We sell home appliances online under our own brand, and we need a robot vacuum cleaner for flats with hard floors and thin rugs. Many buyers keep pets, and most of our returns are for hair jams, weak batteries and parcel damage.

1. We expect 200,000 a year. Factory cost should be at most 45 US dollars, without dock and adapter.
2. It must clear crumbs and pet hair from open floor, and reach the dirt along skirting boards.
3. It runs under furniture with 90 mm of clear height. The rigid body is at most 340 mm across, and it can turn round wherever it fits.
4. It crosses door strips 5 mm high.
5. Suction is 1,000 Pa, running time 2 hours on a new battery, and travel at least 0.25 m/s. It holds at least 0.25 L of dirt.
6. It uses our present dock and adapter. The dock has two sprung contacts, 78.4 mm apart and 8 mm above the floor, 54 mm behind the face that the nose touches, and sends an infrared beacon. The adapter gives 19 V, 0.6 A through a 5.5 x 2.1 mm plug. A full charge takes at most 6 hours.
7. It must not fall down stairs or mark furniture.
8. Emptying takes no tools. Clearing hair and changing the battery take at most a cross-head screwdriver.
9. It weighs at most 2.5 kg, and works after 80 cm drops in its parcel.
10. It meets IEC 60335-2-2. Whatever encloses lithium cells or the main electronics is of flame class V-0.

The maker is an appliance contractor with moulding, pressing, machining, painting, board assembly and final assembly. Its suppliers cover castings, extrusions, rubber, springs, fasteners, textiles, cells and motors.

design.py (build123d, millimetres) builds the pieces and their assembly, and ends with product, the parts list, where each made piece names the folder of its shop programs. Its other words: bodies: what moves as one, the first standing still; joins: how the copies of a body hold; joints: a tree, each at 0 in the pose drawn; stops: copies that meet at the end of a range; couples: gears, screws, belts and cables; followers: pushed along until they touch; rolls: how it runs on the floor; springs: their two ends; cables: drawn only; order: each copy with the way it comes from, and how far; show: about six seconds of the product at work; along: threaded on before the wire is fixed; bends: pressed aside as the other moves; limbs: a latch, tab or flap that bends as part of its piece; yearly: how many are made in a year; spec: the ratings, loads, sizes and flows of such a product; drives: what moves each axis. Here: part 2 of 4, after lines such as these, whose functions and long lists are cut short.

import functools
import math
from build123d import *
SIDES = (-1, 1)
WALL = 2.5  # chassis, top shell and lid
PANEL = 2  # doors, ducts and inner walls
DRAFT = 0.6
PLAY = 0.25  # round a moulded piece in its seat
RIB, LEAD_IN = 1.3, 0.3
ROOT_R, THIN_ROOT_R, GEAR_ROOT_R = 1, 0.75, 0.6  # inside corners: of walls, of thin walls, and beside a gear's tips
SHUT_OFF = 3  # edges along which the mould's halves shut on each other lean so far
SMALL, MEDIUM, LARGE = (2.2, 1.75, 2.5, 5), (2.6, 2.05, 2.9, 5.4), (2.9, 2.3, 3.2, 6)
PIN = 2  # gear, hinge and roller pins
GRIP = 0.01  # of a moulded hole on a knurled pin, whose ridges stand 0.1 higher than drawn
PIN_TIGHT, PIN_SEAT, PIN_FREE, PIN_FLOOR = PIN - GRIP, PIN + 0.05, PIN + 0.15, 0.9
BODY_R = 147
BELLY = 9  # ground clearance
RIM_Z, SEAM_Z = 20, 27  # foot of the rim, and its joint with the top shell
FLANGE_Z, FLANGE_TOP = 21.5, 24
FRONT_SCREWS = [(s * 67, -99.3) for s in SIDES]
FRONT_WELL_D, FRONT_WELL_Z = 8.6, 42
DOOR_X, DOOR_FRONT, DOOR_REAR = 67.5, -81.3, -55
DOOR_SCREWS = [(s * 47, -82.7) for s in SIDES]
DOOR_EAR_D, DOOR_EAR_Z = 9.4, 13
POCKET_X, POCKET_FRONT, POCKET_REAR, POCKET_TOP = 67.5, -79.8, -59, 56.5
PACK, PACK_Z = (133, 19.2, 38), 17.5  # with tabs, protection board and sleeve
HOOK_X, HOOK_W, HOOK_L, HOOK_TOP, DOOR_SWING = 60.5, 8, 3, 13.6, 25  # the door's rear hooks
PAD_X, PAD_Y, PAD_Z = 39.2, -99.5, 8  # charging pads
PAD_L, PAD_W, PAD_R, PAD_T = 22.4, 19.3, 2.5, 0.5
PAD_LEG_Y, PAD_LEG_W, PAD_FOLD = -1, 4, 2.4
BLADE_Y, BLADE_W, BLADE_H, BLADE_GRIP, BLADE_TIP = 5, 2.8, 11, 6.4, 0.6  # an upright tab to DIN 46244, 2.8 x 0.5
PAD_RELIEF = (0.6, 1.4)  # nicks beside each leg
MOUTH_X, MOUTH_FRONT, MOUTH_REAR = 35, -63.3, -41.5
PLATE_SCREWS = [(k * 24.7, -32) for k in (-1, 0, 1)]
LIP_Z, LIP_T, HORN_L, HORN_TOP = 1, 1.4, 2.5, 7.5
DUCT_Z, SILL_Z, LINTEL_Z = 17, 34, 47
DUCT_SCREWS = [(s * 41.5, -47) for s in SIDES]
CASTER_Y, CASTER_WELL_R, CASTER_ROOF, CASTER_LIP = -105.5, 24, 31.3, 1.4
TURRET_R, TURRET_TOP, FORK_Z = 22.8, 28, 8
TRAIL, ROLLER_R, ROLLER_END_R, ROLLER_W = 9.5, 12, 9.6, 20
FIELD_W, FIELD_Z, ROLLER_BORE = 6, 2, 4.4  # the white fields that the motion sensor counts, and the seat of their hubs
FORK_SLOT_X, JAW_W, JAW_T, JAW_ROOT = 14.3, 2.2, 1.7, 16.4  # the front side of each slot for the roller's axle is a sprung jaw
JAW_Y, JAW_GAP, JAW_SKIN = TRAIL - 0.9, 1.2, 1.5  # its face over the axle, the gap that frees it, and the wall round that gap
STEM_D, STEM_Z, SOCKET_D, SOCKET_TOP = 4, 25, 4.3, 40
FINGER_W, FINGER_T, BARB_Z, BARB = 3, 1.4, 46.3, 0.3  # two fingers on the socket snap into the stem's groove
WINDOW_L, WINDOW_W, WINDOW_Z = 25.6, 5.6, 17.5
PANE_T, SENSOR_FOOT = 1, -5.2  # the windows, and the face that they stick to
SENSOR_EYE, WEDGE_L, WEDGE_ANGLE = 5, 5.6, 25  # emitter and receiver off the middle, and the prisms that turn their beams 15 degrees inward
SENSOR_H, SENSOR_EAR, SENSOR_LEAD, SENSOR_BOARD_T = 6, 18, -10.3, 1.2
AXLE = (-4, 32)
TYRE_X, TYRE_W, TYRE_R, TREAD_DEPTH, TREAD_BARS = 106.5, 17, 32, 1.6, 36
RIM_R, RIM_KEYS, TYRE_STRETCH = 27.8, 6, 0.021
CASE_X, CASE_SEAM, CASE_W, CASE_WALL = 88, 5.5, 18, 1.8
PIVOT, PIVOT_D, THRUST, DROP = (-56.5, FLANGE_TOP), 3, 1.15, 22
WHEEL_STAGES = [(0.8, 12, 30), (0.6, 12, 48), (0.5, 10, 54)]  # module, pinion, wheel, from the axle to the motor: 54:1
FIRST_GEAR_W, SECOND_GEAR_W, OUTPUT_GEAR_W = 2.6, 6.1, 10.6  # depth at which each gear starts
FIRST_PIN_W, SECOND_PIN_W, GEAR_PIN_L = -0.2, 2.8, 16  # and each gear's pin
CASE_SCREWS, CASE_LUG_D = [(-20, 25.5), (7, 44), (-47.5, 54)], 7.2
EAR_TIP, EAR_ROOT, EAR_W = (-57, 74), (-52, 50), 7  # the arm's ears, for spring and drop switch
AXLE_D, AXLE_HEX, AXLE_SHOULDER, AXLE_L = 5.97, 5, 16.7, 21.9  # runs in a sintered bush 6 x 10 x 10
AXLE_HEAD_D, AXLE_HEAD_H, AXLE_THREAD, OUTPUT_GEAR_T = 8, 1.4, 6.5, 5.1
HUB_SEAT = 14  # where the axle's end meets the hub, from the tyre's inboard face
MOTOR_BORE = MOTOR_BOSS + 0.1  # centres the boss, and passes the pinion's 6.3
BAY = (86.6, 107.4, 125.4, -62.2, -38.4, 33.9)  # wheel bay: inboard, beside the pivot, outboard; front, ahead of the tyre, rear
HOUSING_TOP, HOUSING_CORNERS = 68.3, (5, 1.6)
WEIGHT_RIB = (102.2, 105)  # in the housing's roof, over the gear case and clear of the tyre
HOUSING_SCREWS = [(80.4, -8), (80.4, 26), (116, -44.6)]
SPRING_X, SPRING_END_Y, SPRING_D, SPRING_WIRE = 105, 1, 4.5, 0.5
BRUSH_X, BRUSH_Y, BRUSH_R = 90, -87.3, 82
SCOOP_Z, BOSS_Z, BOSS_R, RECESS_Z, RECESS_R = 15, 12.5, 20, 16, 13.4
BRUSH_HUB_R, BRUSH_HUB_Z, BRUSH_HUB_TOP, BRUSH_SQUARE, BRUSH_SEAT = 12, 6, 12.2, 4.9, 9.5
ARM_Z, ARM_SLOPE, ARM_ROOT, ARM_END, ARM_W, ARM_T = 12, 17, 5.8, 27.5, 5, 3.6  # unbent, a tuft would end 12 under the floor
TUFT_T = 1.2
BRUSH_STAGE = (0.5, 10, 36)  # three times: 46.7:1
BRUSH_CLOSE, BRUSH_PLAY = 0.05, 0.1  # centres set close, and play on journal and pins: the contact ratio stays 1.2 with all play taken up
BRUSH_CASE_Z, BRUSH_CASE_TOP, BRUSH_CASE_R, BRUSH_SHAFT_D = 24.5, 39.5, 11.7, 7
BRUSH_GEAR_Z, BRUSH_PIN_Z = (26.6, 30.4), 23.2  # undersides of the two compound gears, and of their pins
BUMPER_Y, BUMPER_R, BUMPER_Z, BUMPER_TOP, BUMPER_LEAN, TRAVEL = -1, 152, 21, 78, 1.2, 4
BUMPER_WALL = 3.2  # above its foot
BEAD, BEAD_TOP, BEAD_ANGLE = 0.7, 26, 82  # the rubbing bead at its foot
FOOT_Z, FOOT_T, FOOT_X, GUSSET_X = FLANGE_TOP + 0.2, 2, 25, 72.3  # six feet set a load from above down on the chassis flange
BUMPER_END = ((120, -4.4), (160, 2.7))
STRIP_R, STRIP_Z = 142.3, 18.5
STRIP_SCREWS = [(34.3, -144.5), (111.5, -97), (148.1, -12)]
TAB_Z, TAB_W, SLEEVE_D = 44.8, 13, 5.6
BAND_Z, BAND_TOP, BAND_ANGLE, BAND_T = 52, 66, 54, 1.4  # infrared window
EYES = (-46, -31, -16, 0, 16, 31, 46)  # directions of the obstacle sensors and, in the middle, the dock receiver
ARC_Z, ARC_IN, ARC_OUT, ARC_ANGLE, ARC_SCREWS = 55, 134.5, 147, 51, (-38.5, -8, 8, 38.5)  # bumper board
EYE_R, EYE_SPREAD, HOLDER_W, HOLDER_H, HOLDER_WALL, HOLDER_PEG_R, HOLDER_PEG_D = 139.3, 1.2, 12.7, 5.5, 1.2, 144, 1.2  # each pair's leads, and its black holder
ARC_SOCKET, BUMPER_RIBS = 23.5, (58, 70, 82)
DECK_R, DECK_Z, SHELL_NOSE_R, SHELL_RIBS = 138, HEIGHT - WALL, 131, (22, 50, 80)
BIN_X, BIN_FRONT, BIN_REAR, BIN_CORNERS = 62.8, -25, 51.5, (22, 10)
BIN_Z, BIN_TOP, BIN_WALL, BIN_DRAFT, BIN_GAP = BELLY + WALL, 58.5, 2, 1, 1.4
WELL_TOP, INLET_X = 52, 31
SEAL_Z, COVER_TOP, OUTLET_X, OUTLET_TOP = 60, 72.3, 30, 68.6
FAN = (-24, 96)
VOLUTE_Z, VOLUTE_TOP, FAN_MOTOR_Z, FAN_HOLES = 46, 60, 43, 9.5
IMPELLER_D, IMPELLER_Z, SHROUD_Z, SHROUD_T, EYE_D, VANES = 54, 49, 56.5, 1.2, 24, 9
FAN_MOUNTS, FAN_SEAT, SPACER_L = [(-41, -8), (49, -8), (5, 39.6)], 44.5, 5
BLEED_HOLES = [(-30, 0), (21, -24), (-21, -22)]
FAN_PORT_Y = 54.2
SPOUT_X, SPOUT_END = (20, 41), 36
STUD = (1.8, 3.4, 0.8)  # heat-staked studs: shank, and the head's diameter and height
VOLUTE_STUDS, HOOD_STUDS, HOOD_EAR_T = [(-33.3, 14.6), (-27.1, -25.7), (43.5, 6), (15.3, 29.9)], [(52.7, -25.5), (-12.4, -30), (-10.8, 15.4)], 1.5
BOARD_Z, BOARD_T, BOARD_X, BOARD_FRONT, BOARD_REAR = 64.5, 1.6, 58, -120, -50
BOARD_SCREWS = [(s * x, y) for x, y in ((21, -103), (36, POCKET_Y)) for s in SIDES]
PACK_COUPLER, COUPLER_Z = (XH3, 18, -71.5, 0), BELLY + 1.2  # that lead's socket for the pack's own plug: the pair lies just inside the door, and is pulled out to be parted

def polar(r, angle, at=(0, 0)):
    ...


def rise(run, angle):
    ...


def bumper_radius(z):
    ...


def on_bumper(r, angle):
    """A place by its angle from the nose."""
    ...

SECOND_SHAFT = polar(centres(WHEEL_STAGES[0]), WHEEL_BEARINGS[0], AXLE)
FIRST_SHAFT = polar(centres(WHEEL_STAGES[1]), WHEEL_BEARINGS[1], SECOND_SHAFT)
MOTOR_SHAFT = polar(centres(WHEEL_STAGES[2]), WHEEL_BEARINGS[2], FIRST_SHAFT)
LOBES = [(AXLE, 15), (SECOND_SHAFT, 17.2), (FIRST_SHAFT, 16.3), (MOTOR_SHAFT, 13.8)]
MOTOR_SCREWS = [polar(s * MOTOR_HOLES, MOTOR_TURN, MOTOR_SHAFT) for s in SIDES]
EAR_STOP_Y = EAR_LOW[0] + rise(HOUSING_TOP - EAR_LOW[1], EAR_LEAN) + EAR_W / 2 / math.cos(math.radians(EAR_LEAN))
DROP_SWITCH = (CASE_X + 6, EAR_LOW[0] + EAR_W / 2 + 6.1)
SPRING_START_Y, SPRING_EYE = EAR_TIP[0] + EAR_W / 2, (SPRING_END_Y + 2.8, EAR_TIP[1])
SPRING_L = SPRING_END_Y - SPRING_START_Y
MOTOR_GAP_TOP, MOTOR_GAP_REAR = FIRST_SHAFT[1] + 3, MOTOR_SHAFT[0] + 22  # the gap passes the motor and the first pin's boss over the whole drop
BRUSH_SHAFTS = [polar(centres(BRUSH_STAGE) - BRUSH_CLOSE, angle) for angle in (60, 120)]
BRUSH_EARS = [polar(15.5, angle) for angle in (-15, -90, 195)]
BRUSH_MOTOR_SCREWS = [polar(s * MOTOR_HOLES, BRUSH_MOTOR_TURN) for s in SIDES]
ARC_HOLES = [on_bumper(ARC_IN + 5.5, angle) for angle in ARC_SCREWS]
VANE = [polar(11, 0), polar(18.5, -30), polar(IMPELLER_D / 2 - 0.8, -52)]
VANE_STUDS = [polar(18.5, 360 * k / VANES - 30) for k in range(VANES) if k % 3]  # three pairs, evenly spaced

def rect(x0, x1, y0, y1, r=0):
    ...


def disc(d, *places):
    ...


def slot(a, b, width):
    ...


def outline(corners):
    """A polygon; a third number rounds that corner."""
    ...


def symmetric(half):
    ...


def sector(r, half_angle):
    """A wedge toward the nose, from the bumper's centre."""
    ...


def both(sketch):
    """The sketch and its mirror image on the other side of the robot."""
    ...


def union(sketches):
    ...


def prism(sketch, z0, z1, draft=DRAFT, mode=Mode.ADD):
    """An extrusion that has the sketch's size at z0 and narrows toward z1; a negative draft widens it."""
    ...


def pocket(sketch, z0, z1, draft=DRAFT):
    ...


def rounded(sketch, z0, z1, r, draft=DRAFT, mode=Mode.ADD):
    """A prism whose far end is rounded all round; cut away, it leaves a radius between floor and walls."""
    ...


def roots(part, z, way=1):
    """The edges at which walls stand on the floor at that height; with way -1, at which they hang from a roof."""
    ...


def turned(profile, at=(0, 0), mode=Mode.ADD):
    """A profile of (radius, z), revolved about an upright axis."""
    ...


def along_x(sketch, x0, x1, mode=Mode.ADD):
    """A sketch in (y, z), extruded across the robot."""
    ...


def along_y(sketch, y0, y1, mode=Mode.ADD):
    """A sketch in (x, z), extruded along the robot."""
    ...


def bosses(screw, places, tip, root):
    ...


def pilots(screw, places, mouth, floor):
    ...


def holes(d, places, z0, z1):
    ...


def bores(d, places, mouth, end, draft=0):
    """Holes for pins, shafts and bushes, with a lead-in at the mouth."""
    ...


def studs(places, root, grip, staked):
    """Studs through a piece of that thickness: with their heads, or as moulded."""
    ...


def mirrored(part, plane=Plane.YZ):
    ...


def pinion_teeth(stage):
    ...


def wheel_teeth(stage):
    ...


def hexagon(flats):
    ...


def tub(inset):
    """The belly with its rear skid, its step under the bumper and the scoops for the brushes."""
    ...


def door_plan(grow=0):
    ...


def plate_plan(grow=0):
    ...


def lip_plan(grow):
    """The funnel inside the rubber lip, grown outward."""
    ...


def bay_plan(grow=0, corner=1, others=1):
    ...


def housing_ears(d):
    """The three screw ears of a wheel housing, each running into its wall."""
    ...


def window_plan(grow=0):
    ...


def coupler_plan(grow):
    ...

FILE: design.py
def make_battery_door():
    """It hooks over the chassis floor at the rear, swings shut, and is screwed at the front."""
    floor, tip = BELLY + WALL + 0.05, DOOR_REAR + HOOK_L
    with BuildPart() as ramp:
        along_x(outline([(MOUTH_FRONT - 1.5, BELLY - 1), (DOOR_REAR + 1, BELLY + 6.3), (DOOR_REAR + 1, BELLY - 1)]), -40, 40)
        prism(rect(-MOUTH_X - 1.5, MOUTH_X + 1.5, MOUTH_FRONT - 0.6, MOUTH_REAR, 5), BELLY - 1, DUCT_Z, 2, Mode.INTERSECT)
    with BuildPart() as door:
        add(tub(0))
        add(tub(PANEL), mode=Mode.SUBTRACT)
        prism(door_plan() - disc(2 * CASTER_WELL_R + 0.4, (0, CASTER_Y)), BELLY - 1, RIM_Z, 0, Mode.INTERSECT)
        for s in SIDES:  # the hooks, and a bevel that lets the raised front corners swing
            along_x(outline([(DOOR_REAR - 2.4, BELLY + 1), (DOOR_REAR, BELLY + 1), (DOOR_REAR, floor), (tip - 0.8, floor), (tip, floor + 0.6), (tip, HOOK_TOP), (DOOR_REAR - 1.6, HOOK_TOP)]),
                    s * (HOOK_X - HOOK_W / 2), s * (HOOK_X + HOOK_W / 2))
            along_x(outline([(DOOR_FRONT - 0.2, BELLY), (DOOR_FRONT + 1.4, RIM_Z), (DOOR_FRONT - 0.2, RIM_Z)]), s * (DOOR_X - 14), s * (DOOR_X + 1), Mode.SUBTRACT)
        prism(disc(DOOR_EAR_D - 0.4, *DOOR_SCREWS), BELLY + 1, DOOR_EAR_Z)
        pocket(disc(5.6, *DOOR_SCREWS), BELLY, BELLY + 2.2)
        holes(SMALL[2], DOOR_SCREWS, BELLY, DOOR_EAR_Z)
        # the mouth's front lip, ribs under the battery, and a sunk seat for its plug
        along_x(outline([(MOUTH_FRONT - 2, BELLY + 1), (DOOR_REAR - 1.2, DUCT_Z - 0.2), (DOOR_REAR, DUCT_Z - 0.2), (DOOR_REAR, BELLY + 1)]), -MOUTH_X - 3.5, MOUTH_X + 3.5)
        prism(both(union(rect(x - 0.7, x + 0.7, POCKET_FRONT + 3.5, POCKET_REAR - 1) for x in (33, 51))), PACK_Z, BELLY + 1, -DRAFT)
        prism(coupler_plan(1.7), BELLY + 1, COUPLER_Z + 1.3, 0)
        pocket(coupler_plan(0.5), COUPLER_Z, COUPLER_Z + 1.3, 0)
        add(ramp.part, mode=Mode.SUBTRACT)
        # the tab by which it is lifted
        pocket(rect(-3, 3, DOOR_FRONT - 1, DOOR_FRONT + 9, 1), BELLY, BELLY + 0.6, 0)
        prism(rect(-2.2, 2.2, DOOR_FRONT + 1.6, DOOR_FRONT + 8.2, 0.6), BELLY + 0.6, BELLY - 1.4, 2)
    return door.part


def make_inlet_plate():
    with BuildPart() as plate:
        prism(plate_plan() - lip_plan(LIP_T + 0.1), BELLY, BELLY + PANEL, 0)
        pocket(lip_plan(LIP_T + 3.2), BELLY + PANEL, BELLY + 1.1, 0)  # rebate for the lip's flange
        prism(disc(SMALL[3] + 1, *PLATE_SCREWS), BELLY, BELLY + PANEL, 0)
        pocket(disc(4.5, *PLATE_SCREWS), BELLY, BELLY + 0.9, 0)
        holes(SMALL[2], PLATE_SCREWS, BELLY, BELLY + PANEL)
    return plate.part


def make_inlet_lip():
    """A soft blade round the back of the mouth, whose horns reach under the door; the inlet plate clamps its flange."""
    with BuildPart() as lip:
        prism((lip_plan(LIP_T + 3) - lip_plan(0)) & plate_plan(), BELLY + 1.1, BELLY + PANEL, 0)
        prism((lip_plan(LIP_T) - lip_plan(0)) & rect(-DOOR_X, DOOR_X, DOOR_REAR - HORN_L, 0), BELLY + 1.1, LIP_Z, 1)
        pocket(rect(-DOOR_X, DOOR_X, DOOR_FRONT, DOOR_REAR + PLAY), HORN_TOP, BELLY + PANEL, -SHUT_OFF)
    return lip.part


def duct_form(inset, rear):
    toe = DOOR_REAR - 1.7 + 1.07 * inset
    with BuildPart() as form:
        along_x(outline([(toe, DUCT_Z), (-44.4 + 0.7 * inset, LINTEL_Z + PANEL - inset, 18 - inset), (rear, LINTEL_Z + PANEL - inset), (rear - 0.35, DUCT_Z)]), -40, 40)
        prism(rect(-MOUTH_X - PANEL + inset, MOUTH_X + PANEL - inset, -70, 10), DUCT_Z, WELL_TOP, mode=Mode.INTERSECT)
    return form.part


def make_inlet_duct():
    """Roof and sides of the rising duct."""
    face = BIN_FRONT - BIN_GAP - rise(LINTEL_Z - BIN_Z, BIN_DRAFT)
    with BuildPart() as duct:
        add(duct_form(0, BIN_FRONT - BIN_GAP - 2.4))
        add(duct_form(PANEL, 0), mode=Mode.SUBTRACT)
        prism(rect(-MOUTH_X + 0.1, MOUTH_X - 0.1, face - 2.2, face), LINTEL_Z, WELL_TOP, BIN_DRAFT)  # lintel for the bin's gasket
        x, y = DUCT_SCREWS[1]
        prism(both(outline([(MOUTH_X + 1, y - 3.2), (x + 3.2, y - 3.2, 1.5), (x + 3.2, y + 3.2, 1.5), (MOUTH_X + 1, y + 3.2)])), DUCT_Z, DUCT_Z + 3.5)
        holes(SMALL[2], DUCT_SCREWS, DUCT_Z, DUCT_Z + 3.5)
    return duct.part


LEG_H = BELLY + WALL - PAD_Z + (0.75 * math.pi - 1) * PAD_T + PAD_FOLD  # a pad's leg before it is folded


def pad_strip(folded):
    """A charging pad: a plate with two legs, whose ends are folded over the chassis floor, and an upright tab for its lead."""
    x, t, top = PAD_L / 2, PAD_T, BELLY + WALL - PAD_Z
    if folded:
        end = [(x, top + t, 2 * t), (x - 2 * t - PAD_FOLD, top + t), (x - 2 * t - PAD_FOLD, top), (x - t, top, t)]
    else:
        end = [(x, LEG_H), (x - t, LEG_H)]
    with BuildPart() as pad:
        reliefs = both(rect(x - PAD_RELIEF[1], x + 1, PAD_LEG_Y - PAD_LEG_W / 2 - PAD_RELIEF[0], PAD_LEG_Y + PAD_LEG_W / 2 + PAD_RELIEF[0]))
        reliefs += rect(x - PAD_RELIEF[1], x + 1, BLADE_Y - BLADE_W / 2 - PAD_RELIEF[0], BLADE_Y + BLADE_W / 2 + PAD_RELIEF[0])
        prism(rect(-x, x, -PAD_W / 2, PAD_W / 2, PAD_R) - reliefs, 0, t, 0)
        along_y(outline([(x - 2, 0), (x, 0, 2 * t), (x, BLADE_H), (x - t, BLADE_H), (x - t, t, t), (x - 2, t)]), BLADE_Y - BLADE_W / 2, BLADE_Y + BLADE_W / 2)
        along_x(union(outline([(BLADE_Y + s * BLADE_W / 2, BLADE_H - BLADE_TIP), (BLADE_Y + s * BLADE_W / 2, BLADE_H), (BLADE_Y + s * (BLADE_W / 2 - BLADE_TIP), BLADE_H)]) for s in SIDES), x - 1, x, Mode.SUBTRACT)
        along_y(both(outline([(x - 2, 0), (x, 0, 2 * t), *end, (x - t, t, t), (x - 2, t)])), PAD_LEG_Y - PAD_LEG_W / 2, PAD_LEG_Y + PAD_LEG_W / 2)
    return pad.part


def make_charging_pad():
    return pad_strip(folded=True)


def make_battery():
    length, width, height = PACK
    with BuildPart() as pack:
        along_x(slot((0, width / 2), (0, height - width / 2), width), -length / 2, length / 2)
        chamfer(pack.faces().filter_by(Axis.X).edges(), 0.8)
    return pack.part


def make_battery_pad():
    with BuildPart() as pad:
        prism(rect(-15, 15, -6, 6, 2), 0, 1.5, 0)
    return pad.part


def make_sensor_housing():
    """Two chambers, whose black wall keeps the emitter's light from the receiver."""
    with BuildPart() as housing:
        prism(window_plan(-0.15), 0, SENSOR_FOOT, 1)
        prism(window_plan(1), SENSOR_H, 0)
        prism(slot((WINDOW_L / 2, 0), (SENSOR_EAR, 0), 6), SENSOR_H, SENSOR_H - PANEL, 0)
        pocket(both(rect(0.6, WINDOW_L / 2 - 0.4, -WINDOW_W / 2 + 0.3, WINDOW_W / 2 - 0.3, 1)), SENSOR_H, 1.2)
        pocket(both(rect(0.8, WINDOW_L / 2 - 1.5, -1.6, 1.6, 0.8)), 1.2, SENSOR_FOOT, 1)
        prism(rect(-0.55, 0.55, 0.3 - WINDOW_W / 2, WINDOW_W / 2 - 0.3), SENSOR_FOOT, SENSOR_FOOT - PANE_T, 0)  # the wall goes on between the two windows
        holes(SMALL[2], [(SENSOR_EAR, 0)], 0, SENSOR_H)
    return housing.part


def make_sensor_window():
    """One for each chamber. Its prism aims the beam, so that emitter and receiver cross at the floor and miss each other over a drop."""
    near, far = SENSOR_EYE - WEDGE_L / 2, SENSOR_EYE + WEDGE_L / 2
    with BuildPart() as pane:
        prism(window_plan(-0.3) & rect(0.65, WINDOW_L / 2 - 0.6, -WINDOW_W, WINDOW_W), 0, -PANE_T, 0)  # short of the chassis by the gate's stub
        along_y(outline([(near, 0), (far, 0), (near + 0.1, rise(WEDGE_L - 0.1, WEDGE_ANGLE))]), -1.4, 1.4)
    return pane.part


def sensor_board_plan():
    return rect(-WINDOW_L / 2 - 1, SENSOR_EAR + 3.4, -3.8, 3.8, 2.5) - disc(SMALL[2], (SENSOR_EAR, 0))


def make_sensor_board():
    with BuildPart() as board:
        prism(sensor_board_plan(), 0, SENSOR_BOARD_T, 0)
    return board.part


def main_board_plan():
    corners = [(BOARD_X, BOARD_REAR, 2), (BOARD_X, BOARD_FRONT + 12), (BOARD_X - 14, BOARD_FRONT)]
    return symmetric(corners) - disc(MEDIUM[2], *BOARD_SCREWS)


def make_main_board():
    with BuildPart() as board:
        prism(main_board_plan(), 0, BOARD_T, 0)
    return board.part


# Caster


def make_caster_turret():
    half = ROLLER_W / 2 + 0.7
    fork = rect(-17.5, 17.5, -5.2, TRAIL + 13.5, 10) & disc(2 * TURRET_R - 1)
    recess = rect(-half, half, -3.4, TURRET_R + 2, 2)
    hood = rect(-half - 1.8, half + 1.8, -5.2, TURRET_R + 2, 3.8)
    jaw = rect(0, half + JAW_W, JAW_Y - JAW_T, TRAIL)
    gap_x, gap_y = FORK_SLOT_X + 0.4, JAW_Y - JAW_T - JAW_GAP
    with BuildPart() as room:
        turned([(0, 12.6), (10, 12.6, 20), (TURRET_R - 2, 18.2, 1), (TURRET_R - 1.8, TURRET_TOP), (0, TURRET_TOP)])
        pocket(hood, BELLY, TURRET_TOP)
        pocket(rect(-gap_x - JAW_SKIN, gap_x + JAW_SKIN, gap_y - JAW_SKIN, JAW_Y + JAW_GAP + JAW_SKIN), BELLY, JAW_ROOT + JAW_SKIN)
    with BuildPart() as turret:
        turned([(0, 10.6), (10.4, 10.6, 22), (TURRET_R - 0.2, 17, 2.8), (TURRET_R, TURRET_TOP), (0, TURRET_TOP)])
        prism(fork, FORK_Z, 18, -DRAFT)
        add(room.part, mode=Mode.SUBTRACT)
        pocket(recess, FORK_Z, STEM_Z)
        pocket(rect(-16.3, 16.3, -3, TRAIL + 12.3, 9) & disc(2 * TURRET_R - 3.4), FORK_Z, FORK_Z + 0.8, 0)
        prism(disc(STEM_D + 4), CASTER_ROOF, STEM_Z)
        bores(STEM_D - 0.05, [(0, 0)], STEM_Z, CASTER_ROOF)
        pocket(rect(-10.2, 10.2, 6, 15, 1), STEM_Z, TURRET_TOP, 0)  # the motion sensor looks through here
        along_x(disc(PIN, (TRAIL, ROLLER_R)) + outline([(TRAIL - 0.85, ROLLER_R), (TRAIL - 0.85, 10.6), (TRAIL - 1.7, FORK_Z), (TRAIL + 1.7, FORK_Z), (TRAIL + 0.85, 10.6), (TRAIL + 0.85, ROLLER_R)]),
                -FORK_SLOT_X, FORK_SLOT_X, Mode.SUBTRACT)  # the axle clicks in
        # each jaw hangs free on three sides; the seat and the slot's rear side, which take the weight and the knock of a sill, are solid
        pocket(both(rect(half - 1, gap_x, gap_y, TRAIL - PIN / 4) - jaw), FORK_Z, JAW_ROOT)
        pocket(both(rect(half - 1, half + JAW_W + 0.2, JAW_Y, JAW_Y + JAW_GAP)), ROLLER_R, JAW_ROOT)
    return turret.part


def roller_form():
    with BuildPart() as barrel:
        with BuildSketch(Plane.XZ):
            with BuildLine():
                ThreePointArc((ROLLER_END_R, -ROLLER_W / 2), (ROLLER_R, 0), (ROLLER_END_R, ROLLER_W / 2))
                Polyline((ROLLER_END_R, ROLLER_W / 2), (0, ROLLER_W / 2), (0, -ROLLER_W / 2), (ROLLER_END_R, -ROLLER_W / 2))
            make_face()
        revolve(axis=Axis.Z)
    return barrel.part


def three(sketch, first=0):
    return union(Rot(0, 0, first + 120 * k) * sketch for k in range(3))


def make_caster_roller():
    with BuildPart() as roller:
        add(roller_form())
        for s in SIDES:
            fields = three(rect(4, 14, -FIELD_W / 2 - 0.1, FIELD_W / 2 + 0.1), 30 - 30 * s)
            pocket(disc(2 * ROLLER_END_R - 2.6) + fields, s * FIELD_Z, s * ROLLER_W / 2, -DRAFT)
        bores(ROLLER_BORE, [(0, 0)], FIELD_Z, -FIELD_Z)
        turned([(ROLLER_R - 0.15, 0), (ROLLER_R + 0.15, -0.5), (ROLLER_R + 0.15, 0.5)], mode=Mode.SUBTRACT)  # the seam round its middle
    return roller.part


def make_roller_hub():
    """A bearing bush, pressed into the roller, with three spokes, whose ends are the motion sensor's white fields."""
    spigot = ROLLER_BORE / 2 + 0.04
    with BuildPart() as hub:
        prism(three(rect(0, 13, -FIELD_W / 2, FIELD_W / 2)) - disc(2 * ROLLER_END_R - 2.4) + three(rect(0, 9.5, -0.8, 0.8)), FIELD_Z, ROLLER_W / 2)
        add(roller_form(), mode=Mode.INTERSECT)
        prism(disc(6.6), FIELD_Z, ROLLER_W / 2 + 0.4)
        turned([(0, 0.05), (spigot - LEAD_IN, 0.05), (spigot, 0.05 + LEAD_IN), (spigot, FIELD_Z), (0, FIELD_Z)])
        bores(PIN_FREE, [(0, 0)], ROLLER_W / 2 + 0.4, 6)
        pocket(disc(2.4), 0, 6)
    return hub.part


STEM_GROOVE, STEM_GROOVE_D, STEM_GROOVE_W = BARB_Z - 1.1 - STEM_Z, 3.3, 1.8  # for the barbs of the socket's fingers
STEM_L, STEM_HEAD_D, STEM_HEAD_H, STEM_POINT = STEM_GROOVE + 4, 6.2, 1.4, 0.6


def make_caster_stem():
    """Knurled under its head for the turret; the knurl is drawn plain"""
    r = STEM_D / 2
    with BuildPart() as stem:
        turned([(0, -STEM_HEAD_H), (STEM_HEAD_D / 2, -STEM_HEAD_H, 0.4), (STEM_HEAD_D / 2, 0), (r, 0), (r, STEM_L - 1.7 * STEM_POINT), (r - STEM_POINT, STEM_L), (0, STEM_L)])
        pocket(disc(STEM_D + 1) - disc(STEM_GROOVE_D), STEM_GROOVE, STEM_GROOVE + STEM_GROOVE_W, 0)
    return stem.part


# Wheel modules. The gear case is drawn in the robot's (y, z), with its depth along z; right-hand pieces first.


def case_plan(inset):
    belly = outline([(MOTOR_SHAFT[0], 24.5 + inset), (-13, 24.5 + inset), AXLE, SECOND_SHAFT, FIRST_SHAFT, MOTOR_SHAFT])
    return union([belly, *(disc(2 * (r - inset), at) for at, r in LOBES)])


def case_half(outside, seam):
    """What the two halves share: a floor with nose and ear, the wall, the screw lugs and the pivot boss."""
    inside = outside + math.copysign(PANEL, seam - outside)
    rim = case_plan(0) + disc(CASE_LUG_D, *CASE_SCREWS) + disc(7.6, PIVOT) + slot(PIVOT, MOTOR_SHAFT, 3.4)
    with BuildSketch() as plan:
        add(case_plan(CASE_WALL + 0.1) - disc(CASE_LUG_D - 1.2, *CASE_SCREWS))
        fillet(plan.vertices(), THIN_ROOT_R)
    with BuildPart() as room:
        prism(plan.sketch, inside, seam, -DRAFT)
        fillet(room.edges().group_by(Axis.Z)[0 if seam > inside else -1], GEAR_ROOT_R)
    with BuildPart() as half:
        prism(rim + slot(PIVOT, MOTOR_SHAFT, 7.6) + slot(EAR_ROOT, EAR_TIP, EAR_W), outside, inside, 0)
        prism(rim, inside, seam, 1)
        add(room.part, mode=Mode.SUBTRACT)
        prism(disc(6, PIVOT), outside, outside - math.copysign(THRUST, seam - outside), 0)
    return half.part


@functools.cache
def make_right_gear_cover():
    """The inboard half, which carries the motor."""
    with BuildPart() as cover:
        add(case_half(0, CASE_SEAM))
        prism(disc(4.4, FIRST_SHAFT), FIRST_PIN_W - PIN_FLOOR, FIRST_GEAR_W - 0.2, 0)
        prism(disc(5, SECOND_SHAFT), PANEL, SECOND_GEAR_W - 0.2)
        bores(PIN_SEAT, [FIRST_SHAFT], FIRST_GEAR_W - 0.2, FIRST_PIN_W)
        bores(PIN_SEAT, [SECOND_SHAFT], SECOND_GEAR_W - 0.2, SECOND_PIN_W)
        bores(PIVOT_D + 0.05, [PIVOT], CASE_SEAM, -2)
        bores(MOTOR_BORE, [MOTOR_SHAFT], 0, PANEL)
        holes(3.2, MOTOR_SCREWS, 0, PANEL)
        holes(SMALL[2], CASE_SCREWS, 0, CASE_SEAM)
        pocket(disc(4.6, *CASE_SCREWS), 0, 2.4)
    return cover.part


@functools.cache
def make_right_gear_case():
    """The outboard half, with the boss for the axle's bush."""
    floor, end = CASE_W - PANEL, OUTPUT_GEAR_W + AXLE_SHOULDER - 0.3
    with BuildPart() as case:
        add(case_half(CASE_W, CASE_SEAM))
        prism(disc(4.8, FIRST_SHAFT), OUTPUT_GEAR_W, floor, -DRAFT)
        prism(disc(4.8, SECOND_SHAFT), floor, floor - 0.4, 0)
        prism(disc(4.8, SECOND_SHAFT), CASE_W, SECOND_PIN_W + GEAR_PIN_L + 0.2 + PIN_FLOOR)
        prism(disc(14, AXLE), CASE_W, end)
        bores(10.9, [AXLE], floor, floor + 10, DRAFT)
        prism(Pos(*AXLE) * (union(Rot(0, 0, 60 * k) * rect(0, 5.8, -0.6, 0.6) for k in range(6)) - disc(9.91)), floor + 1, floor + 10, 0)  # crush ribs for the bush
        holes(7, [AXLE], floor, end)
        bores(PIN_SEAT, [FIRST_SHAFT], OUTPUT_GEAR_W, FIRST_PIN_W + GEAR_PIN_L + 0.2)
        bores(PIN_SEAT, [SECOND_SHAFT], floor - 0.4, SECOND_PIN_W + GEAR_PIN_L + 0.2)
        pocket(disc(PIVOT_D + 0.3, PIVOT), CASE_SEAM, 13)
        bores(PIVOT_D - GRIP, [PIVOT], CASE_W + THRUST, 13)
        pilots(SMALL, CASE_SCREWS, CASE_SEAM, floor - 1)
        holes(PIN, [EAR_TIP], floor, CASE_W)  # eye for the spring's hook
    return case.part


def make_left_gear_cover():
    return mirrored(make_right_gear_cover(), Plane.XY)


def make_left_gear_case():
    return mirrored(make_right_gear_case(), Plane.XY)


def compound_gear(wheel_stage, wheel_w, pinion_stage, length, web=None, bore=PIN_FREE):
    """A wheel and a pinion in one piece, free on a pin; a wide wheel is cored down to its web."""
    with BuildPart() as gear:
        prism(wheel_teeth(wheel_stage), 0, wheel_w, 0)
        if web:
            pocket(disc(wheel_stage[0] * (wheel_stage[2] - 9)) - disc(pinion_stage[0] * (pinion_stage[1] + 5)), wheel_w, web, 3)
        prism(pinion_teeth(pinion_stage), wheel_w, length, 0)
        bores(bore, [(0, 0)], 0, length)
    return gear.part


def make_first_gear():
    return compound_gear(WHEEL_STAGES[2], 3, WHEEL_STAGES[1], OUTPUT_GEAR_W - FIRST_GEAR_W - 0.2, web=1.8)


def make_second_gear():
    return compound_gear(WHEEL_STAGES[1], 4, WHEEL_STAGES[0], CASE_W - PANEL - SECOND_GEAR_W - 0.6, web=2)


def make_output_gear():
    with BuildPart() as gear:
        prism(wheel_teeth(WHEEL_STAGES[0]), 0, OUTPUT_GEAR_T, 0)
        pocket(disc(17) - disc(11.6), OUTPUT_GEAR_T, 2.4, 3)
        holes(AXLE_HEAD_D + 0.2, [(0, 0)], 0, AXLE_HEAD_H)
        bores(AXLE_D - 0.07, [(0, 0)], AXLE_HEAD_H, OUTPUT_GEAR_T)
    return gear.part

def make_wheel_axle():
    """The hexagon drives the hub. The knurl under its head, for the output gear, is drawn plain"""
    r, head, thread = AXLE_D / 2, AXLE_HEAD_D / 2, AXLE_L - AXLE_THREAD
    with BuildPart() as axle:
        turned([(0, 0), (head, 0, 0.4), (head, AXLE_HEAD_H), (r, AXLE_HEAD_H), (r, AXLE_SHOULDER), (0, AXLE_SHOULDER)])
        prism(hexagon(AXLE_HEX), AXLE_SHOULDER, AXLE_L, 0)
        turned([(0, thread - 2.75), (1.25, thread - 2), (1.25, thread), (1.5, thread), (1.5, AXLE_L), (0, AXLE_L)], mode=Mode.SUBTRACT)  # M3
    return axle.part


def rim_plan(grow=0, stretch=0):
    return disc(2 * RIM_R * (1 - stretch)) + union(Rot(0, 0, 360 * k / RIM_KEYS) * rect(RIM_R - 1, RIM_R + 0.8 + grow, -1.2 - grow, 1.2 + grow) for k in range(RIM_KEYS))


def make_wheel_hub():
    top, boss = TYRE_W + 0.8, CASE_X + OUTPUT_GEAR_W + AXLE_SHOULDER - TYRE_X
    with BuildPart() as hub:
        prism(rim_plan(), TYRE_W, 0)
        prism(disc(2 * RIM_R + 2.8), TYRE_W, top, 0)
        pocket(disc(2 * RIM_R - 4.2), 0, top - PANEL)
        prism(disc(10), boss, top - PANEL, -DRAFT)
        prism(union(Rot(0, 0, 360 * k / RIM_KEYS) * rect(4, RIM_R - 1.5, -0.65, 0.65) for k in range(RIM_KEYS)), boss + 0.6, top - PANEL, -DRAFT)
        web = roots(hub, top - PANEL, -1)
        corners = {vertex for edge in web for vertex in edge.vertices()}
        spokes = [edge for edge in hub.edges() if any(v in corners for v in edge.vertices()) and abs(edge.length - (top - PANEL - boss - 0.6)) < 0.1]
        fillet(web + spokes, THIN_ROOT_R)
        pocket(hexagon(AXLE_HEX + 0.08), boss, HUB_SEAT, 0)
        pocket(hexagon(AXLE_HEX + 2 * LEAD_IN), boss, boss + 2 * LEAD_IN, 45)
        holes(3.2, [(0, 0)], HUB_SEAT, top)
        pocket(disc(6.6), top, HUB_SEAT + 1.4)
    return hub.part


def make_tyre():
    """Two staggered rows of bars beside a middle rib."""
    pitch, root = 360 / TREAD_BARS, TYRE_R - TREAD_DEPTH
    with BuildPart() as tyre:
        prism(disc(2 * root), 0, TYRE_W, 0)
        prism(disc(2 * TYRE_R - 0.6), TYRE_W / 2 - 0.5, TYRE_W / 2 + 0.5, 0)
        for s in SIDES:
            middles = [pitch * (k + (s > 0) / 2) for k in range(TREAD_BARS)]
            row = outline([polar(r, a + off) for a in middles for r, off in ((root - 0.3, -2.9), (TYRE_R, -1.9), (TYRE_R, 1.9), (root - 0.3, 2.9))])
            prism(row, TYRE_W / 2, TYRE_W / 2 * (1 + s), 0)
        pocket(rim_plan(0.1, TYRE_STRETCH), TYRE_W, 0)
    return tyre.part


def motor_gap():
    return rect(BAY[0] - 4.5, BAY[0] + 2.5, MOTOR_SHAFT[0] - 13.3, MOTOR_GAP_REAR)


@functools.cache
def make_right_wheel_housing():
    """Closes the wheel bay, traps the pivot pin, and carries spring, stops and drop switch."""
    roof = HOUSING_TOP - PANEL
    with BuildPart() as housing:
        rounded(bay_plan(PANEL, *HOUSING_CORNERS), FLANGE_TOP, HOUSING_TOP, ROOT_R + PANEL)
        prism(housing_ears(7), FLANGE_TOP, FLANGE_TOP + WALL, 0)
        rounded(bay_plan(0, *HOUSING_CORNERS), FLANGE_TOP, roof, ROOT_R, mode=Mode.SUBTRACT)
        holes(LARGE[2], HOUSING_SCREWS, FLANGE_TOP, FLANGE_TOP + WALL)
        pocket(motor_gap(), FLANGE_TOP, MOTOR_GAP_TOP, SHUT_OFF)
        along_x(disc(PIVOT_D + PLAY, PIVOT), BAY[0] - 3, BAY[1] + 3, Mode.SUBTRACT)
        pocket(rect(BAY[0] + 0.6, BAY[1] - 0.6, BAY[3] + 0.6, EAR_STOP_Y), roof - ROOT_R, HOUSING_TOP, 0)  # the ears meet its end at full drop
        bump = SECOND_SHAFT[1] + LOBES[1][1]
        prism(rect(*WEIGHT_RIB, SECOND_SHAFT[0] - 4, SECOND_SHAFT[0] + 4), bump, roof, -DRAFT)  # takes the robot's weight
        prism(rect(SPRING_X - 1.1, SPRING_X + 1.1, SPRING_END_Y, SPRING_END_Y + 6), EAR_TIP[1] + 3, HOUSING_TOP, -DRAFT)
        along_x(disc(PIN, SPRING_EYE), SPRING_X - 2, SPRING_X + 2, Mode.SUBTRACT)
        prism(disc(1.85, *((DROP_SWITCH[0] + s * 3.25, DROP_SWITCH[1]) for s in SIDES)), HOUSING_TOP, HOUSING_TOP + 5, 0)
    return housing.part


def make_left_wheel_housing():
    return mirrored(make_right_wheel_housing())


def make_wheel_spring():
    return make_ring(SPRING_D - 2 * SPRING_WIRE, SPRING_D, SPRING_L)


# Side brushes and their drives, drawn about the brush's axis; both sides share them


def brush_case_plan(inset):
    corners, width = [(0, 0), *BRUSH_SHAFTS], 2 * (BRUSH_CASE_R - inset)
    return union([outline(corners), *(slot(a, b, width) for a, b in zip(corners, corners[1:] + corners[:1]))])


def brush_case_flange():
    return brush_case_plan(0) + union(slot(at, (0, 0), 6) for at in BRUSH_EARS)


def make_brush_case():
    floor = BRUSH_CASE_Z + CASE_WALL
    with BuildPart() as case:
        prism(brush_case_flange(), BRUSH_CASE_TOP, BRUSH_CASE_Z)
        pocket(disc(60) - brush_case_plan(0), BRUSH_CASE_TOP - PANEL, BRUSH_CASE_Z, -1)
        rounded(brush_case_plan(1.6), BRUSH_CASE_TOP, floor, GEAR_ROOT_R, mode=Mode.SUBTRACT)
        prism(disc(BRUSH_SHAFT_D + 3.1), RECESS_Z, BRUSH_CASE_Z, -DRAFT)
        bores(BRUSH_SHAFT_D + BRUSH_PLAY, [(0, 0)], floor, RECESS_Z, DRAFT)
        for at, z in zip(BRUSH_SHAFTS, BRUSH_GEAR_Z):
            prism(disc(3.9, at), z - 0.1, floor, -DRAFT)
            prism(disc(4.4, at), BRUSH_CASE_Z, BRUSH_PIN_Z - PIN_FLOOR)
            bores(PIN_SEAT, [at], z - 0.1, BRUSH_PIN_Z)
        holes(4.3, BRUSH_MOTOR_SCREWS[:1], BRUSH_CASE_TOP - 1.8, BRUSH_CASE_TOP)  # room for a screw head
        holes(MEDIUM[2], BRUSH_EARS, BRUSH_CASE_TOP - PANEL, BRUSH_CASE_TOP)
    return case.part


def make_brush_cover():
    top = BRUSH_CASE_TOP + PANEL
    with BuildPart() as cover:
        prism(brush_case_flange(), BRUSH_CASE_TOP, top, 0)
        prism(brush_case_plan(1.7) - brush_case_plan(2.7) - disc(6, *BRUSH_MOTOR_SCREWS), BRUSH_CASE_TOP, BRUSH_CASE_TOP - 1.2, 0)  # pilot lip
        for at, z in zip(BRUSH_SHAFTS, BRUSH_GEAR_Z):
            prism(disc(3.9, at), z + 7.2, BRUSH_CASE_TOP, -DRAFT)
            bores(PIN_SEAT, [at], z + 7.2, top)
        bores(MOTOR_BORE, [(0, 0)], top, BRUSH_CASE_TOP)
        holes(2.2, BRUSH_MOTOR_SCREWS, BRUSH_CASE_TOP, top)
        holes(MEDIUM[2], BRUSH_EARS, BRUSH_CASE_TOP, top)
    return cover.part


def make_brush_gear():
    return compound_gear(BRUSH_STAGE, 3, BRUSH_STAGE, 7, bore=PIN + BRUSH_PLAY)


def square(size):
    return rect(-size / 2, size / 2, -size / 2, size / 2, 0.5)


def make_brush_shaft():
    """The output wheel, with its journal and the square that drives the brush."""
    low = BRUSH_CASE_Z + CASE_WALL + 0.1
    with BuildPart() as shaft:
        prism(wheel_teeth(BRUSH_STAGE), low, low + 3.6, 0)
        prism(disc(BRUSH_SHAFT_D), low, RECESS_Z - 1)
        prism(square(BRUSH_SQUARE), RECESS_Z - 1, BRUSH_SEAT)
        pocket(disc(3.6), low + 3.6, 21)
        pilots(MEDIUM, [(0, 0)], BRUSH_SEAT, 18.5)
    return shaft.part


def make_felt_washer():
    with BuildPart() as washer:
        prism(disc(14) - disc(BRUSH_SHAFT_D - 0.1), 0, 1, 0)
    return washer.part


ARM = Pos(0, 0, ARM_Z) * Rot(0, ARM_SLOPE, 0)  # an arm lies along x, and slopes to the floor


def arm_plan(grow=0, lean=0):
    """The arm with its key; an upright seat is longer by what the sloping key leans."""
    key = rect(ARM_ROOT - grow - lean, ARM_ROOT + 2.2 + grow + lean / 3, -3.5 - grow, 3.5 + grow, 0.5)
    return key + outline([(ARM_ROOT + 1, -ARM_W / 2 - grow), (ARM_END, 0.2 - ARM_W / 2 - grow), (ARM_END, ARM_W / 2 - 0.2 + grow), (ARM_ROOT + 1, ARM_W / 2 + grow)])


def arm_gaps():
    return three(rect(8.9, 14, -ARM_W / 2 - 0.5, ARM_W / 2 + 0.5))


def make_brush_hub():
    top = BRUSH_HUB_TOP
    with BuildPart() as seat:
        prism(arm_plan(-0.12, lean=0.85), BRUSH_HUB_Z, top, -DRAFT)
        split(bisect_by=Plane(ARM).offset(-ARM_T / 2))
    with BuildPart() as hub:
        turned([(0, BRUSH_HUB_Z), (7, BRUSH_HUB_Z, 14), (BRUSH_HUB_R, 7.8, 1), (BRUSH_HUB_R - 0.1, top), (4.6, top), (4.5, RECESS_Z - 1), (0, RECESS_Z - 1)])
        with PolarLocations(0, 3):
            add(seat.part, mode=Mode.SUBTRACT)
        pocket(arm_gaps(), BRUSH_HUB_Z - 0.1, top, SHUT_OFF)
        pocket(three(slot(polar(8, -8), polar(8, 8), 4), 60), top, 8.6, 2)  # cored out
        pocket(square(BRUSH_SQUARE + 0.1), RECESS_Z - 1, BRUSH_SEAT)
        pocket(square(BRUSH_SQUARE + 0.1 + 2 * LEAD_IN), RECESS_Z - 1, RECESS_Z - 1.6, 35)
        holes(MEDIUM[2], [(0, 0)], BRUSH_HUB_Z, BRUSH_SEAT)
        pocket(disc(5.8), BRUSH_HUB_Z, BRUSH_SEAT - 1.4)
    return hub.part


def make_brush_cap():
    """Welded on the hub."""
    with BuildPart() as pad:
        prism(rect(ARM_ROOT + 0.6, BRUSH_HUB_R - 0.6, -2, 2, 0.5), BRUSH_HUB_TOP, BRUSH_SEAT, 2)
        split(bisect_by=Plane(ARM).offset(ARM_T / 2))
    with BuildPart() as cap:
        prism(disc(2 * BRUSH_HUB_R - 0.2) - disc(9.5), BRUSH_HUB_TOP, BRUSH_HUB_TOP + 1.2, 0)
        with PolarLocations(0, 3):
            add(pad.part)
    return cap.part


def tuft_side():
    """The tuft from the side, along its arm: it leaves the arm straight, bends like a cantilever, and lies flat on the floor from a radius of about 60."""
    slope, start = math.radians(ARM_SLOPE), ARM_END + 1
    third = (ARM_Z - start * math.sin(slope)) / math.sin(slope) - TUFT_T / 2 / math.tan(slope)
    knee = Vector(start + third, -TUFT_T / 2)
    floor = Vector(math.cos(slope), math.sin(slope))
    under = [Vector(0, -TUFT_T / 2), Vector(start, -TUFT_T / 2), knee, knee + floor * third, knee + floor * 2 * third, knee + floor * BRUSH_R]
    over = [at + Vector(0, TUFT_T) for at in under]
    with BuildSketch() as side:
        with BuildLine():
            for line in (under, over):
                Bezier(*line[1:5])
            Polyline(under[1], under[0], over[0], over[1])
            Polyline(under[4], under[5], over[5], over[4])
        make_face()
    return side.sketch


def make_bristles(bent=True):
    """A tuft of nylon filaments, straight as moulded in and bent by the floor in use; drawn as seven flat strands"""
    high = BRUSH_R / 4 if bent else TUFT_T / 2
    with BuildPart() as tuft:
        strands = [rect(ARM_END - 8, ARM_END + 3, -1.6, 1.6), outline([(ARM_END + 0.3, -1.6), (50, -2.5), (50, 2.5), (ARM_END + 0.3, 1.6)])]
        for k in range(-3, 4):
            tip = BRUSH_R - 0.6 * (k % 2) - 0.1 * k * k
            strands.append(outline([(44, 0.63 * k - 0.35), (tip, 1.25 * k - 0.5), (tip, 1.25 * k + 0.5), (44, 0.63 * k + 0.35)]))
        prism(union(strands), -TUFT_T / 2, high, 0)
        if bent:
            along_y(tuft_side(), -ARM_W, ARM_W, Mode.INTERSECT)
    return tuft.part


def make_brush_arm():
    with BuildPart() as arm:
        prism(arm_plan(), 0, ARM_T / 2, 1)
        prism(arm_plan(), 0, -ARM_T / 2, 1)
        add(make_bristles(bent=False), mode=Mode.SUBTRACT)
    return arm.part


# Fan, drawn about its axis


def volute_plan(grow, mouth=0):
    """Two half turns of a spiral, and the outlet toward the tail."""
    rear = disc(2 * (32 + grow), (-2, 0)) & rect(-60, 60, 0, 60)
    front = disc(2 * (37.5 + grow), (3.5, 0)) & rect(-60, 60, -60, 0)
    return rear + front + rect(SPOUT_X[0] - grow, SPOUT_X[1] + grow, 0, SPOUT_END + mouth)


def fan_duct_plan(grow, mouth=0):
    """From the bin's outlet to the impeller's eye."""
    x, y, r = -FAN[0], FAN_PORT_Y - FAN[1], EYE_D / 2 + 1.5 + grow
    half = OUTLET_X + grow
    tip = polar(r / math.cos(math.radians(74)), 119)  # where the two tangents to the eye would meet
    return outline([(x - half, y - mouth), (x + half, y - mouth), (x + half, y + 7 + 0.6 * grow, 5 + grow), (*tip, r), (x - half, y + 7, 5 + grow)])


def make_volute(staked=True):
    floor = VOLUTE_Z + PANEL
    with BuildPart() as volute:
        prism(volute_plan(PANEL) + union(slot(at, (0, 0), 11) for at in FAN_MOUNTS) + disc(4.2, *VOLUTE_STUDS), VOLUTE_Z, floor, 0)
        prism(volute_plan(PANEL) + disc(4.2, *VOLUTE_STUDS), floor, VOLUTE_TOP)
        studs(VOLUTE_STUDS, VOLUTE_TOP, PANEL, staked)
        rounded(volute_plan(rise(VOLUTE_TOP - floor, DRAFT), 2), VOLUTE_TOP, floor, ROOT_R, mode=Mode.SUBTRACT)
        prism(disc(31), VOLUTE_Z, FAN_MOTOR_Z, 3)
        rounded(disc(27), floor, FAN_MOTOR_Z + PANEL, THIN_ROOT_R, 3, Mode.SUBTRACT)
        bores(8.1, [(0, 0)], FAN_MOTOR_Z, floor)
        holes(3.2, [(s * FAN_HOLES, 0) for s in SIDES], FAN_MOTOR_Z, floor)
        holes(6, FAN_MOUNTS, VOLUTE_Z, floor)
        holes(4, BLEED_HOLES, VOLUTE_Z, floor)  # a little of the air is blown over the motor
    return volute.part


def make_volute_cover(staked=True):
    x, y = -FAN[0], FAN_PORT_Y - FAN[1]
    with BuildPart() as cover:
        ears = disc(5.6, *VOLUTE_STUDS) + disc(7, *HOOD_STUDS)
        prism(volute_plan(PANEL) + fan_duct_plan(PANEL + 1.2) + rect(x - OUTLET_X - 6, x + OUTLET_X + 6, y, y + 2) + ears, VOLUTE_TOP, VOLUTE_TOP + PANEL, 0)
        prism(rect(x - OUTLET_X - 6, x + OUTLET_X + 6, y, y + 1.6), VOLUTE_TOP, VOLUTE_TOP - 4)  # seat of the gasket
        prism(volute_plan(-0.3) - volute_plan(-1.5, 3), VOLUTE_TOP, VOLUTE_TOP - 1.2, 0)  # pilot lip
        studs(HOOD_STUDS, VOLUTE_TOP + PANEL, HOOD_EAR_T, staked)  # locate and hold the hood, which the suction draws onto the cover
        holes(STUD[0] + 0.15, VOLUTE_STUDS, VOLUTE_TOP, VOLUTE_TOP + PANEL)
        holes(EYE_D, [(0, 0)], VOLUTE_TOP, VOLUTE_TOP + PANEL)
    return cover.part


def make_fan_hood():
    x, y, foot = -FAN[0], FAN_PORT_Y - FAN[1], VOLUTE_TOP + PANEL
    with BuildPart() as hood:
        rounded(fan_duct_plan(PANEL, 4), foot, OUTLET_TOP + 0.4 + PANEL, ROOT_R + PANEL, SHUT_OFF)
        pocket(rect(-BODY_R, BODY_R, y - 5, y + 1), foot, COVER_TOP, 0)
        prism(rect(x - OUTLET_X - 6, x + OUTLET_X + 6, y, y + 2), foot, COVER_TOP + 0.5)
        prism(disc(8.4, *HOOD_STUDS), foot, foot + HOOD_EAR_T, 0)
        holes(STUD[0] + 0.15, HOOD_STUDS, foot, foot + HOOD_EAR_T)
        rounded(fan_duct_plan(0, 2), foot, OUTLET_TOP + 0.4, ROOT_R, SHUT_OFF, Mode.SUBTRACT)
    return hood.part


def make_impeller(staked=True):
    plate = IMPELLER_Z + 1.5
    with BuildSketch() as vane:
        SlotArc(Edge.make_three_point_arc(*VANE), 1.5)
    with BuildPart() as impeller:
        prism(disc(IMPELLER_D + 4 * THIN_ROOT_R), IMPELLER_Z, plate, 0)
        prism(union(Rot(0, 0, 360 * k / VANES) * vane.sketch for k in range(VANES)), plate, SHROUD_Z)
        fillet(roots(impeller, plate), THIN_ROOT_R)
        prism(disc(STUD[0] + 0.6, *VANE_STUDS), plate, SHROUD_Z)
        prism(disc(IMPELLER_D), IMPELLER_Z, SHROUD_Z, 0, Mode.INTERSECT)  # the vanes' radii run out at the rim
        turned([(0, IMPELLER_Z), (8, IMPELLER_Z), (8, plate), (4, plate, 2), (3, SHROUD_Z - 1.5, 1), (0, SHROUD_Z - 1.5)])
        studs(VANE_STUDS, SHROUD_Z, SHROUD_T, staked)  # locate and hold the shroud
        bores(2.97, [(0, 0)], IMPELLER_Z, SHROUD_Z)
    return impeller.part


def make_impeller_shroud():
    """The finished fan is spun, and balanced to G6.3 by nicking the raised rim; the nicks are left off"""
    eye, rim, face, top = EYE_D / 2, IMPELLER_D / 2, SHROUD_Z + SHROUD_T, VOLUTE_TOP - 0.6
    with BuildPart() as shroud:
        turned([(eye, SHROUD_Z, 1), (rim, SHROUD_Z), (rim, face + 0.9), (rim - 1.1, face + 0.9), (rim - 1.2, face), (eye + 1.3, face, 0.6), (eye + 1.2, top), (eye, top)])
        holes(STUD[0] + 0.15, VANE_STUDS, SHROUD_Z, top)
    return shroud.part


def make_fan_mount():
    with BuildPart() as grommet:
        turned([(2, 0), (4.5, 0), (4.5, 2), (3, 2), (3, 4), (4.5, 4), (4.5, 6, 0.8), (2, 6)])
    return grommet.part


# Bumper


def bumper_form(inset):
    """The bumper as a full ring, inset from the outside. The flange's underside rises toward the middle."""
    r, top = BUMPER_R - inset, BUMPER_TOP - inset
    with BuildPart() as form:
        turned([(0, BUMPER_Z), (r, BUMPER_Z), (bumper_radius(top) - inset, top, 7 - inset), (0, top + (rise(r, 1) if inset else 0))], (0, BUMPER_Y))
    return form.part


def bumper_hollow():
    """The wall is thinner at its foot, which passes the chassis flange."""
    low, high = FLANGE_TOP + 1, FLANGE_TOP + 3.5
    with BuildPart() as hollow:
        add(bumper_form(BUMPER_WALL))
        turned([(0, BUMPER_Z), (BUMPER_R - WALL, BUMPER_Z), (bumper_radius(low) - WALL, low), (bumper_radius(high) - BUMPER_WALL - 0.2, high), (0, high)], (0, BUMPER_Y))
    return hollow.part


def bumper_half():
    return symmetric([*BUMPER_END, (BUMPER_END[1][0], -170)])


def band_shell(outer, inner, grow):
    """The infrared band between two depths under the bumper's face."""
    low, high = BAND_Z - grow, BAND_TOP + grow
    with BuildPart() as band:
        turned([(bumper_radius(z) - depth, z) for z, depth in ((low, inner), (low, outer), (high, outer), (high, inner))], (0, BUMPER_Y))
        prism(sector(200, BAND_ANGLE + grow / 2), low, high, SHUT_OFF, Mode.INTERSECT)
    return band.part


def eye_openings():
    places = [on_bumper(BUMPER_R - 3, angle)[0] for angle in EYES]
    return union(rect(x - 7.6, x + 7.6, ARC_Z, BAND_TOP - 2.5, 1.5) for x in places)


def boss_top(y, reach=4):
    """Two points (y, z) of a strip boss's top, which falls toward the tail."""
    return [(y - 12, BUMPER_Z + 10), (y + reach, BUMPER_Z + 10 - rise(12 + reach, 9))]


def tab_top():
    return [(-145, TAB_Z + 2.9), (FRONT_SCREWS[1][1] + 8, TAB_Z + 2.3)]


def strip_bosses():
    with BuildPart() as lugs:
        for x, y in STRIP_SCREWS:
            with BuildPart() as lug:
                prism(slot((x, y), polar(4, math.degrees(math.atan2(y, x)), (x, y)), SMALL[3]), BUMPER_Z, BUMPER_Z + 12, -DRAFT)
                along_x(outline([*boss_top(y), (y + 4, BUMPER_Z), (y - 12, BUMPER_Z)]), x - 9, x + 9, Mode.INTERSECT)
        mirror(about=Plane.YZ)
        add(bumper_form(1), mode=Mode.INTERSECT)
    return lugs.part


def bumper_tabs():
    """Two tabs, whose slotted eyes slide on the sleeves."""
    x, y = FRONT_SCREWS[1]
    with BuildPart() as tabs:
        along_x(outline([*tab_top(), (y + 8, TAB_Z), (-145, TAB_Z)]), x - TAB_W, x + TAB_W)
        prism(outline([(x - TAB_W / 2 - 1, -145), (x + TAB_W / 2 + 1, -145), (x + TAB_W / 2, y + 6.5, 6), (x - TAB_W / 2, y + 6.5, 6)]), TAB_Z, TAB_Z + 3, 0, Mode.INTERSECT)
        pocket(slot((x, y - 0.3), (x, y - TRAVEL + 0.3), SLEEVE_D + 0.6), TAB_Z, TAB_Z + 3, 0)
        mirror(about=Plane.YZ)
        add(bumper_form(1), mode=Mode.INTERSECT)
    return tabs.part


def bumper_feet():
    """A foot on each side of the nose and a gusset under each tab; with the first ribs they stand over the chassis flange, which the strips hold from below."""
    y, half = STRIP_SCREWS[0][1], FOOT_T / 2
    sides = {FOOT_X: [*boss_top(y, 5.5), (y + 5.5, FOOT_Z), (y - 12, FOOT_Z)], GUSSET_X: [(-145, TAB_Z + 1), (-112, TAB_Z + 1), (-122, FOOT_Z), (-145, FOOT_Z)]}
    with BuildPart() as feet:
        for x, side in sides.items():
            with BuildPart():
                prism(rect(x - half, x + half, -160, -100), side[0][1], FOOT_Z)
                along_x(outline(side), x - FOOT_T, x + FOOT_T, Mode.INTERSECT)
        mirror(about=Plane.YZ)
        add(bumper_form(1), mode=Mode.INTERSECT)
    return feet.part


def bumper_bead():
    with BuildPart() as bead:
        turned([(BUMPER_R - 1, BUMPER_Z), (BUMPER_R + BEAD, BUMPER_Z), (bumper_radius(BEAD_TOP) + BEAD, BEAD_TOP, 2), (BUMPER_R - 1, BEAD_TOP + 4)], (0, BUMPER_Y))
        prism(sector(200, BEAD_ANGLE), BUMPER_Z, BEAD_TOP + 4, 2, Mode.INTERSECT)
    return bead.part


def bumper_ribs():
    with BuildPart() as ribs:
        for angle, depth, foot in zip(BUMPER_RIBS, (10, 7, 7), (FOOT_Z, 38, 38)):
            prism(both(Pos(0, BUMPER_Y) * Rot(0, 0, angle - 90) * rect(BUMPER_R - depth, BUMPER_R, -RIB / 2, RIB / 2)), foot, BUMPER_TOP, -DRAFT)
        add(bumper_form(1), mode=Mode.INTERSECT)
    return ribs.part


def make_bumper():
    with BuildPart() as bumper:
        add(bumper_form(0))
        add(bumper_hollow(), mode=Mode.SUBTRACT)
        add(bumper_ribs())
        pocket(disc(2 * (DECK_R - 2), (0, BUMPER_Y)), BUMPER_Z, BUMPER_TOP + 3, 0)
        prism(bumper_half(), BUMPER_Z, BUMPER_TOP, mode=Mode.INTERSECT)
        add(strip_bosses())
        add(bumper_tabs())
        add(bumper_feet())
        add(bumper_bead())
        bosses(SMALL, ARC_HOLES, ARC_Z + BOARD_T, BUMPER_TOP - 1.5)
        pilots(SMALL, ARC_HOLES, ARC_Z + BOARD_T, ARC_Z + 16)
        pilots(SMALL, [(s * x, y) for s in SIDES for x, y in STRIP_SCREWS], BUMPER_Z, BUMPER_Z + 6.4)
        add(band_shell(-1, BAND_T, 0.15), mode=Mode.SUBTRACT)
        with BuildPart(mode=Mode.SUBTRACT):
            along_y(eye_openings(), -160, -90)
            add(bumper_form(BUMPER_WALL + 0.5), mode=Mode.SUBTRACT)
    return bumper.part


def make_infrared_band():
    return band_shell(0, BAND_T, 0)


@functools.cache
def make_right_bumper_strip():
    """Runs under the chassis flange, with reliefs for the nose sensor, the brush and the side sensor."""
    reliefs = [outline([(-1, -130), (-1, -147), (13, -147, 6), (21, -139), (21, -130)]),
               outline([(84, -100), (87, -109.5), (98, -108, 9), (105.3, -99, 9), (105.8, -90)]),
               outline([(124, -60), (138, -56.3, 9), (148.2, -25.5, 9), (138.5, -14.5), (124, -14.5)])]
    with BuildPart() as ramp:
        turned([(STRIP_R + 0.2, STRIP_Z + 0.5), (STRIP_R + 0.4, STRIP_Z - 1.5), (STRIP_R + 1.6, STRIP_Z - 1.5), (STRIP_R + 4.6, STRIP_Z + 0.5)])
        prism(outline([(26, -139), (18, -150), (60, -150), (78, -124), (66, -122)]), STRIP_Z + 0.5, STRIP_Z - 2, 3, Mode.INTERSECT)
    with BuildPart() as strip:
        turned([(130, STRIP_Z), (BUMPER_R - 1.6, STRIP_Z, 2), (BUMPER_R - 0.1, BUMPER_Z - 0.8), (BUMPER_R, BUMPER_Z), (130, BUMPER_Z)], (0, BUMPER_Y))
        prism((bumper_half() & rect(0.1, 170, -170, 10)) - disc(2 * STRIP_R) - reliefs, BUMPER_Z, STRIP_Z, 1, Mode.INTERSECT)
        add(ramp.part)
        pocket(disc(4.6, *STRIP_SCREWS), STRIP_Z - 2, STRIP_Z + 1.2, 0)
        holes(SMALL[2], STRIP_SCREWS, STRIP_Z, BUMPER_Z)
    return strip.part


def make_left_bumper_strip():
    return mirrored(make_right_bumper_strip())


def make_bumper_sleeve():
    top = TAB_Z + 2.8 - FRONT_WELL_Z
    with BuildPart() as sleeve:
        prism(disc(7.5) & rect(-4, 3.2, -4, 4), 0, -1.5, 0)  # the flat takes the gate's stub
        prism(disc(SLEEVE_D), 0, top, 0)
        chamfer(sleeve.edges().sort_by(Axis.Z)[-1], 2 * LEAD_IN)
        holes(LARGE[2], [(0, 0)], -1.5, top)
    return sleeve.part


def bumper_board_plan():
    pegs = [on_bumper(HOLDER_PEG_R, angle) for angle in EYES if angle]
    return ((disc(2 * ARC_OUT, (0, BUMPER_Y)) - disc(2 * ARC_IN, (0, BUMPER_Y))) & sector(200, ARC_ANGLE)) - disc(SMALL[2], *ARC_HOLES) - disc(HOLDER_PEG_D + 0.1, *pegs)


def make_bumper_board():
    with BuildPart() as board:
        prism(bumper_board_plan(), 0, BOARD_T, 0)
    return board.part


def eye_chambers():
    return both(rect(0.5, HOLDER_W / 2 - 1.05, -20, 1.45, 0.5))


def make_eye_holder():
    """Two black chambers over an emitter and its receiver, with a wall between them that reaches the band. A peg and the board's edge locate it.."""
    half, centre = HOLDER_W / 2, (0, EYE_R)
    plan = rect(-half, half, -20, 1.3 + HOLDER_WALL, 1) & disc(2 * (bumper_radius(ARC_Z + BOARD_T + HOLDER_H) - BAND_T - 0.2), centre)
    with BuildPart() as holder:
        prism(plan, 0, HOLDER_H)
        prism(plan - disc(2 * ARC_OUT + 0.3, centre), 0, 0.2 - BOARD_T, 0)
        pocket(eye_chambers(), -BOARD_T, HOLDER_H - HOLDER_WALL, SHUT_OFF)
        prism(disc(HOLDER_PEG_D, (0, EYE_R - HOLDER_PEG_R)), 0, 0.2 - BOARD_T, 0)
    return holder.part
